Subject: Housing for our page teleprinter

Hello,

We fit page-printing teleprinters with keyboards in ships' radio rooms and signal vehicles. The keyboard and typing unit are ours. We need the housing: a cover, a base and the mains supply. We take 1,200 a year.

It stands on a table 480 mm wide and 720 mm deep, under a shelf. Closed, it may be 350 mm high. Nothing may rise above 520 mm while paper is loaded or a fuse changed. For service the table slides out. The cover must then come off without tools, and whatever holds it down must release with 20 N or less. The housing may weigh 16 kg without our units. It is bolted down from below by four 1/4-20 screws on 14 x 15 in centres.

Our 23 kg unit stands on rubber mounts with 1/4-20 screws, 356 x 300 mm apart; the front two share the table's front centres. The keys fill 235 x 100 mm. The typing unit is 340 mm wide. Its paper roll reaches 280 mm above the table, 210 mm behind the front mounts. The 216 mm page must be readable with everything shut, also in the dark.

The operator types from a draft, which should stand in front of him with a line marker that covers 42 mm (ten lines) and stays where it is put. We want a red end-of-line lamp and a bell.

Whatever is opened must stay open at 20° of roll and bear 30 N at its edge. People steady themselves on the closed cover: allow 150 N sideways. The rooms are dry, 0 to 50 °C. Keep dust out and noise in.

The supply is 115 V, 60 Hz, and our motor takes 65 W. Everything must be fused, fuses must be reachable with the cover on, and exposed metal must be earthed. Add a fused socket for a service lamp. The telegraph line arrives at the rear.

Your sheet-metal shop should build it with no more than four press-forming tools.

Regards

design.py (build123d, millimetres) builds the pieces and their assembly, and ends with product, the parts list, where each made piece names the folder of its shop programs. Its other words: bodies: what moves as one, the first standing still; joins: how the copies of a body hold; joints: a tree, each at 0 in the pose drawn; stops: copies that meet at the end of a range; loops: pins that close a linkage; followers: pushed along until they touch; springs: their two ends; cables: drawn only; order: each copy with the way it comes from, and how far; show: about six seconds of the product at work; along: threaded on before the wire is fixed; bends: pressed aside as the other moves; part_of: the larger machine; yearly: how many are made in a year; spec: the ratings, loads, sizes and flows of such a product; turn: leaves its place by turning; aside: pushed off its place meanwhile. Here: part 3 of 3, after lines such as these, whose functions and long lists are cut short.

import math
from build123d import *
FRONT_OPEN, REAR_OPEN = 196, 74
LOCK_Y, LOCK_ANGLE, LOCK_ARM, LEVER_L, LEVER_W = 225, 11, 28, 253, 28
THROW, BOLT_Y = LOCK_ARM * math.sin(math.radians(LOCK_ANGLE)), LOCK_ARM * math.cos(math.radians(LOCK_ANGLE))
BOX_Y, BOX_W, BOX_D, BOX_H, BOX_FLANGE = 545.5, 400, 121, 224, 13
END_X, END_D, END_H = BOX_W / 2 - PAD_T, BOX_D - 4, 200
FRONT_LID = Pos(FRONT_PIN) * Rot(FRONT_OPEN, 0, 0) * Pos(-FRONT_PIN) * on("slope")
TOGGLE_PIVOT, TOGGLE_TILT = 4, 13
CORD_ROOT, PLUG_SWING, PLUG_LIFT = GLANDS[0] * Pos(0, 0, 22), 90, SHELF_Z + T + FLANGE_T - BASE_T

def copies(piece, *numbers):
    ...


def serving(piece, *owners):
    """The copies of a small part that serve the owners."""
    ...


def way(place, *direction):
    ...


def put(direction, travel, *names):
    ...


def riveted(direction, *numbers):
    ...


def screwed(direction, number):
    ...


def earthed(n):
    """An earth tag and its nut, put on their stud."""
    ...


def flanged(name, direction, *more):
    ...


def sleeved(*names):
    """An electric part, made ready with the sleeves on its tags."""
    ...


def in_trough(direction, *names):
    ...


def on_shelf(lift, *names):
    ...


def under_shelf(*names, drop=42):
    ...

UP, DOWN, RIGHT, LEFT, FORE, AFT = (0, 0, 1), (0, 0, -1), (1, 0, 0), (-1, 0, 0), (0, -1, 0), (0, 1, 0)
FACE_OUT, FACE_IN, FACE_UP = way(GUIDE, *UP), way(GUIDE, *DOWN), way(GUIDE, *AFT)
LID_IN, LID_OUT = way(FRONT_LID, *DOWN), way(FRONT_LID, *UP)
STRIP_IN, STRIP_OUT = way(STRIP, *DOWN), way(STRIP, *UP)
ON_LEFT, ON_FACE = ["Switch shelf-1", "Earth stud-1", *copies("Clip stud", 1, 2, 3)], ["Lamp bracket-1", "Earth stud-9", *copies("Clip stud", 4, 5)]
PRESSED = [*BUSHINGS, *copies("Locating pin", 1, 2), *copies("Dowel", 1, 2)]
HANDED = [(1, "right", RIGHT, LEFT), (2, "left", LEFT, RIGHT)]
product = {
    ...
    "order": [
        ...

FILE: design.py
        put(UP, 20, "Base stud-1"), put(UP, 30, *PRESSED, "Shim-1", "Earth tag-11"), put(UP, 20, *serving("Nut", "Earth tag-11")),
        {"group": "lock", "steps": [{"put": ["Lock lever-1"]}, put(UP, 20, *copies("Lock bolt", 1, 2)), *riveted(UP, 3, 4), *[put(out, 30, f"Bolt guide-{n}") for n, _, out, _ in HANDED]]},

        put(UP, 30, "@lock"), put(UP, 20, "Wave washer-1"), put(UP, 20, "Lock stud-1"), put(DOWN, 20, *copies("Base screw", 1, 2, 3)),
        {"group": "panel", "steps": [
            {"put": ["Panel chassis-1"]}, put(UP, 70, *copies("Earth stud", 2, 3), *copies("Clinch nut", 1, 2, 3, 4)), put(DOWN, 20, *copies("Top nut", 1, 2, 3, 4), *serving("Clinch stud", "Panel chassis")),
            *[put(out, 40, f"Panel end-{n}") for n, _, out, _ in HANDED],
            *[put(out, 20, *names) for n, hand, out, _ in HANDED for names in ([f"Catch pad-{n}"], [f"Catch plate-{n}"], copies("Catch rivet", 2 * n - 1, 2 * n))],
            put(UP, 70, *copies("Earth tag", 2, 3), "Line strip-1", "Line terminals-1"), put(UP, 70, *serving("Nut", "Earth tag-2", "Earth tag-3", "Panel chassis")),
            in_trough(FORE, "Switch case-2", "Switch lever-2", "Switch terminals-2"), put(AFT, 30, "Panel nut-2"), *flanged("Mains inlet", AFT), *flanged("Keyboard socket", FORE),
            put(FORE, 20, "Cable gland-1"), in_trough(AFT, "Gland nut-1"), put(AFT, 20, "Cable gland-2"), in_trough(FORE, "Gland nut-2")]},
        put(UP, 40, "@panel"), put(DOWN, 20, *copies("Base screw", 4, 5, 6, 7)),
        {"group": "top", "steps": [
            {"put": ["Panel top-1"]}, put(DOWN, 20, "Earth stud-4"), put(DOWN, 20, "Earth tag-4"), put(DOWN, 20, *serving("Nut", "Earth tag-4")),
            put(UP, 20, "Earth stud-5"), *earthed(5),
            *[put(UP, 40, f"Fuse holder-{n}", f"Fuse holder terminals-{n}") for n in (1, 2)], put(UP, 40, "Lamp fuse holder-1", "Lamp fuse terminals-1"),
            put(DOWN, 40, *copies("Panel nut", 3, 4, 5)), *flanged("Socket", UP), *flanged("Bell", UP, "Gong-1")]},
        put(UP, END_H, "@top"), put(UP, 20, *copies("Short screw", 5, 6, 7, 8)),
        {"group": "box", "steps": [{"put": ["Box shell-1"]}, put(FORE, 30, "Box wall-1"), put(AFT, 30, "Box wall-2"),
                                    put(FORE, 20, "Earth stud-6"), *earthed(6)]},
        put(UP, BOX_H, "@box"),
        *[step for n, hand, out, _ in HANDED for step in (
            {"put": [f"Draw latch {part}-{n}" for part in ("base", "lever", "bail")], "path": [[0, 0, -5], [30 * out[0], 0, 0]]}, put(out, 20, *copies("Rivet", 2 * n - 1, 2 * n)))],
        put(UP, 30, "Cover plug-1"),
        {"group": "cover", "steps": [  # painted once both lids are welded on
            {"put": ["Front-1"]}, put(FACE_OUT, 30, "Copy tray-1"), put(FACE_IN, 40, *ON_FACE),
            *[step for n, hand, out, back in HANDED for step in (
                {"group": f"{hand} side", "steps": [{"put": [f"Side {hand}-1"]}, put(back, 40, f"Keeper rail-{n}", f"Side lug-{n}", *ON_LEFT * (n - 1))]},
                put(out, 50, f"@{hand} side"))],
            put(AFT, 20, "Back-1"), put(FORE, 20, "Earth stud-7"),
            {"group": "rear lid", "steps": [{"put": ["Rear lid-1"]}, put(STRIP_OUT, 20, *serving("Clinch stud", "Rear lid")), put(FORE, 30, *copies("Lid lug", 1, 2), "Earth stud-8"),
                                            put(FORE, 30, "Rear hinge fixed leaf-1", "Rear hinge moving leaf-1")]},
            put(UP, 30, "@rear lid"),
            {"group": "front lid", "steps": [{"put": ["Front lid-1"]}, put(LID_OUT, 20, *copies("Standoff", 1, 2, 3, 4)), put(LID_IN, 20, "Earth stud-10"),
                                             put(way(FRONT_LID, *FORE), 30, "Front hinge fixed leaf-1", "Front hinge moving leaf-1")]},
            put(way(FRONT_LID, *FORE), 30, "@front lid"),
            put(DOWN, 20, *copies("Cover pad", 1, 2, 3, 4)), put(STRIP_IN, 20, "Paper strip-1"), put(STRIP_IN, 20, *serving("Nut", "Rear lid")),
            put(LID_IN, 20, "Window-1"), put(LID_IN, 20, *copies("Window clamp", 1, 2)), put(LID_IN, 20, *copies("Short screw", 1, 2, 3, 4)),
            put(LID_IN, 20, *copies("Latch bracket", 1, 2)), put(LID_IN, 20, *copies("Latch rivet", 1, 2, 3, 4)), put(LID_IN, 20, *copies("Latch spring", 1, 2)),
            *[step for n, hand, out, back in HANDED for step in (
                put(out, 40, f"Latch plunger-{n}"), put(LID_IN, 20, f"Clip-{n}"),
                {"group": f"{hand} stay", "steps": [{"put": [f"Stay arm {hand}-1"]}, put(back, 20, f"Stay link-{n}"), *riveted(back, n)]},
                put((0, -1, 1), 60, f"@{hand} stay"), *screwed(back, n), *screwed(out, n + 2))],
            {"group": "copy holder", "steps": [
                {"put": ["Rod bracket-1"]}, put(FACE_OUT, 20, *serving("Clinch stud", "Rod bracket")),
                {"group": "slider", "steps": [{"put": ["Line guide-1"]}, {"group": "knob", "steps": [{"put": ["Knob bolt-1"]}, put(FACE_OUT, 20, "Knob-1")]},
                                              put(FACE_OUT, 30, "@knob"), put(FACE_IN, 30, "Knob nut-1"), put(RIGHT, 30, "Guide spring-1"), put(FACE_IN, 20, "Glide-1")]},
                put(FACE_OUT, 30, "@slider"), put(FACE_UP, 100, "Guide rod-1")]},
            {"put": ["@copy holder"], "path": [list(Vector(FACE_OUT) * 8), [340, 0, 0]]}, put(FACE_IN, 20, *serving("Nut", "Rod bracket")),
            sleeved("Margin lamp-1", "Margin lamp terminals-1"), put(FACE_OUT, 40, "@Margin lamp-1"), put(FACE_IN, 40, "Lamp nut-1"),
            *[step for n, hand, out, back in HANDED for step in (
                sleeved(f"Lamp holder-{n}", f"Lamp holder terminals-{n}"), put(out, 40, f"@Lamp holder-{n}"),
                {"put": [f"Lamp nut-{n + 1}"], "path": [list(Vector(back) * 45), list(Vector(FACE_IN) * 40)]}, put(out, 30, f"Copy lamp bulb-{n}"))],
            put(RIGHT, 20, "Earth tag-1", *copies("Cable clip", 1, 2, 3)), put(RIGHT, 20, *copies("Washer", 1, 2, 3)), put(RIGHT, 120, *serving("Nut", "Earth tag-1", "side clips")),
            put(FACE_IN, 20, *copies("Cable clip", 4, 5)), put(FACE_IN, 20, *copies("Washer", 4, 5)), put(FACE_IN, 20, *serving("Nut", "face clips")),
            *[step for n in (7, 8, 9, 10) for step in earthed(n)],
            sleeved("Switch case-1", "Switch lever-1", "Switch terminals-1"), under_shelf("@Switch case-1", drop=20), on_shelf(20, "Panel nut-1"),
            on_shelf(42, "Resistor screw-1"), sleeved("Receptacle-1", "Receptacle blades-1"), on_shelf(24, "@Receptacle-1"), on_shelf(22, *serving("Flange screw", "Receptacle")),
            under_shelf(*serving("Nut", "Receptacle")), sleeved("Resistor-1"), under_shelf("@Resistor-1"), under_shelf("Resistor nut-1", drop=10)]},
        {**put(UP, 60, "@cover"), "aside": {"Lock bolt-1": [-2 * THROW, 0, 0], "Lock bolt-2": [2 * THROW, 0, 0]}},  # the lever stands unlocked
    ],
    "show": [
        {"move": {"cover plug.slide": PLUG_LIFT + 14}, "seconds": 0.5},
        {"move": {"cover plug.turn": -PLUG_SWING, "line guide.turn": 15}, "seconds": 0.4},
        {"move": {"cover plug.slide": PLUG_LIFT, "line guide.turn": 0}, "seconds": 0.4},
        {"move": {"light switch": 2 * TOGGLE_TILT, "line guide.slide": 35}, "light": True, "seconds": 0.7},
        {"move": {"rear lid": REAR_OPEN}, "seconds": 1},
        {"move": {"front lid": FRONT_OPEN}, "seconds": 1},
        {"move": {"lock lever": -2 * LOCK_ANGLE, "line guide.slide": 0}, "seconds": 0.7},
        {"move": {"front lid": 0, "lock lever": 0}, "seconds": 1},
        {"move": {"rear lid": 0}, "seconds": 1},
    ],
}
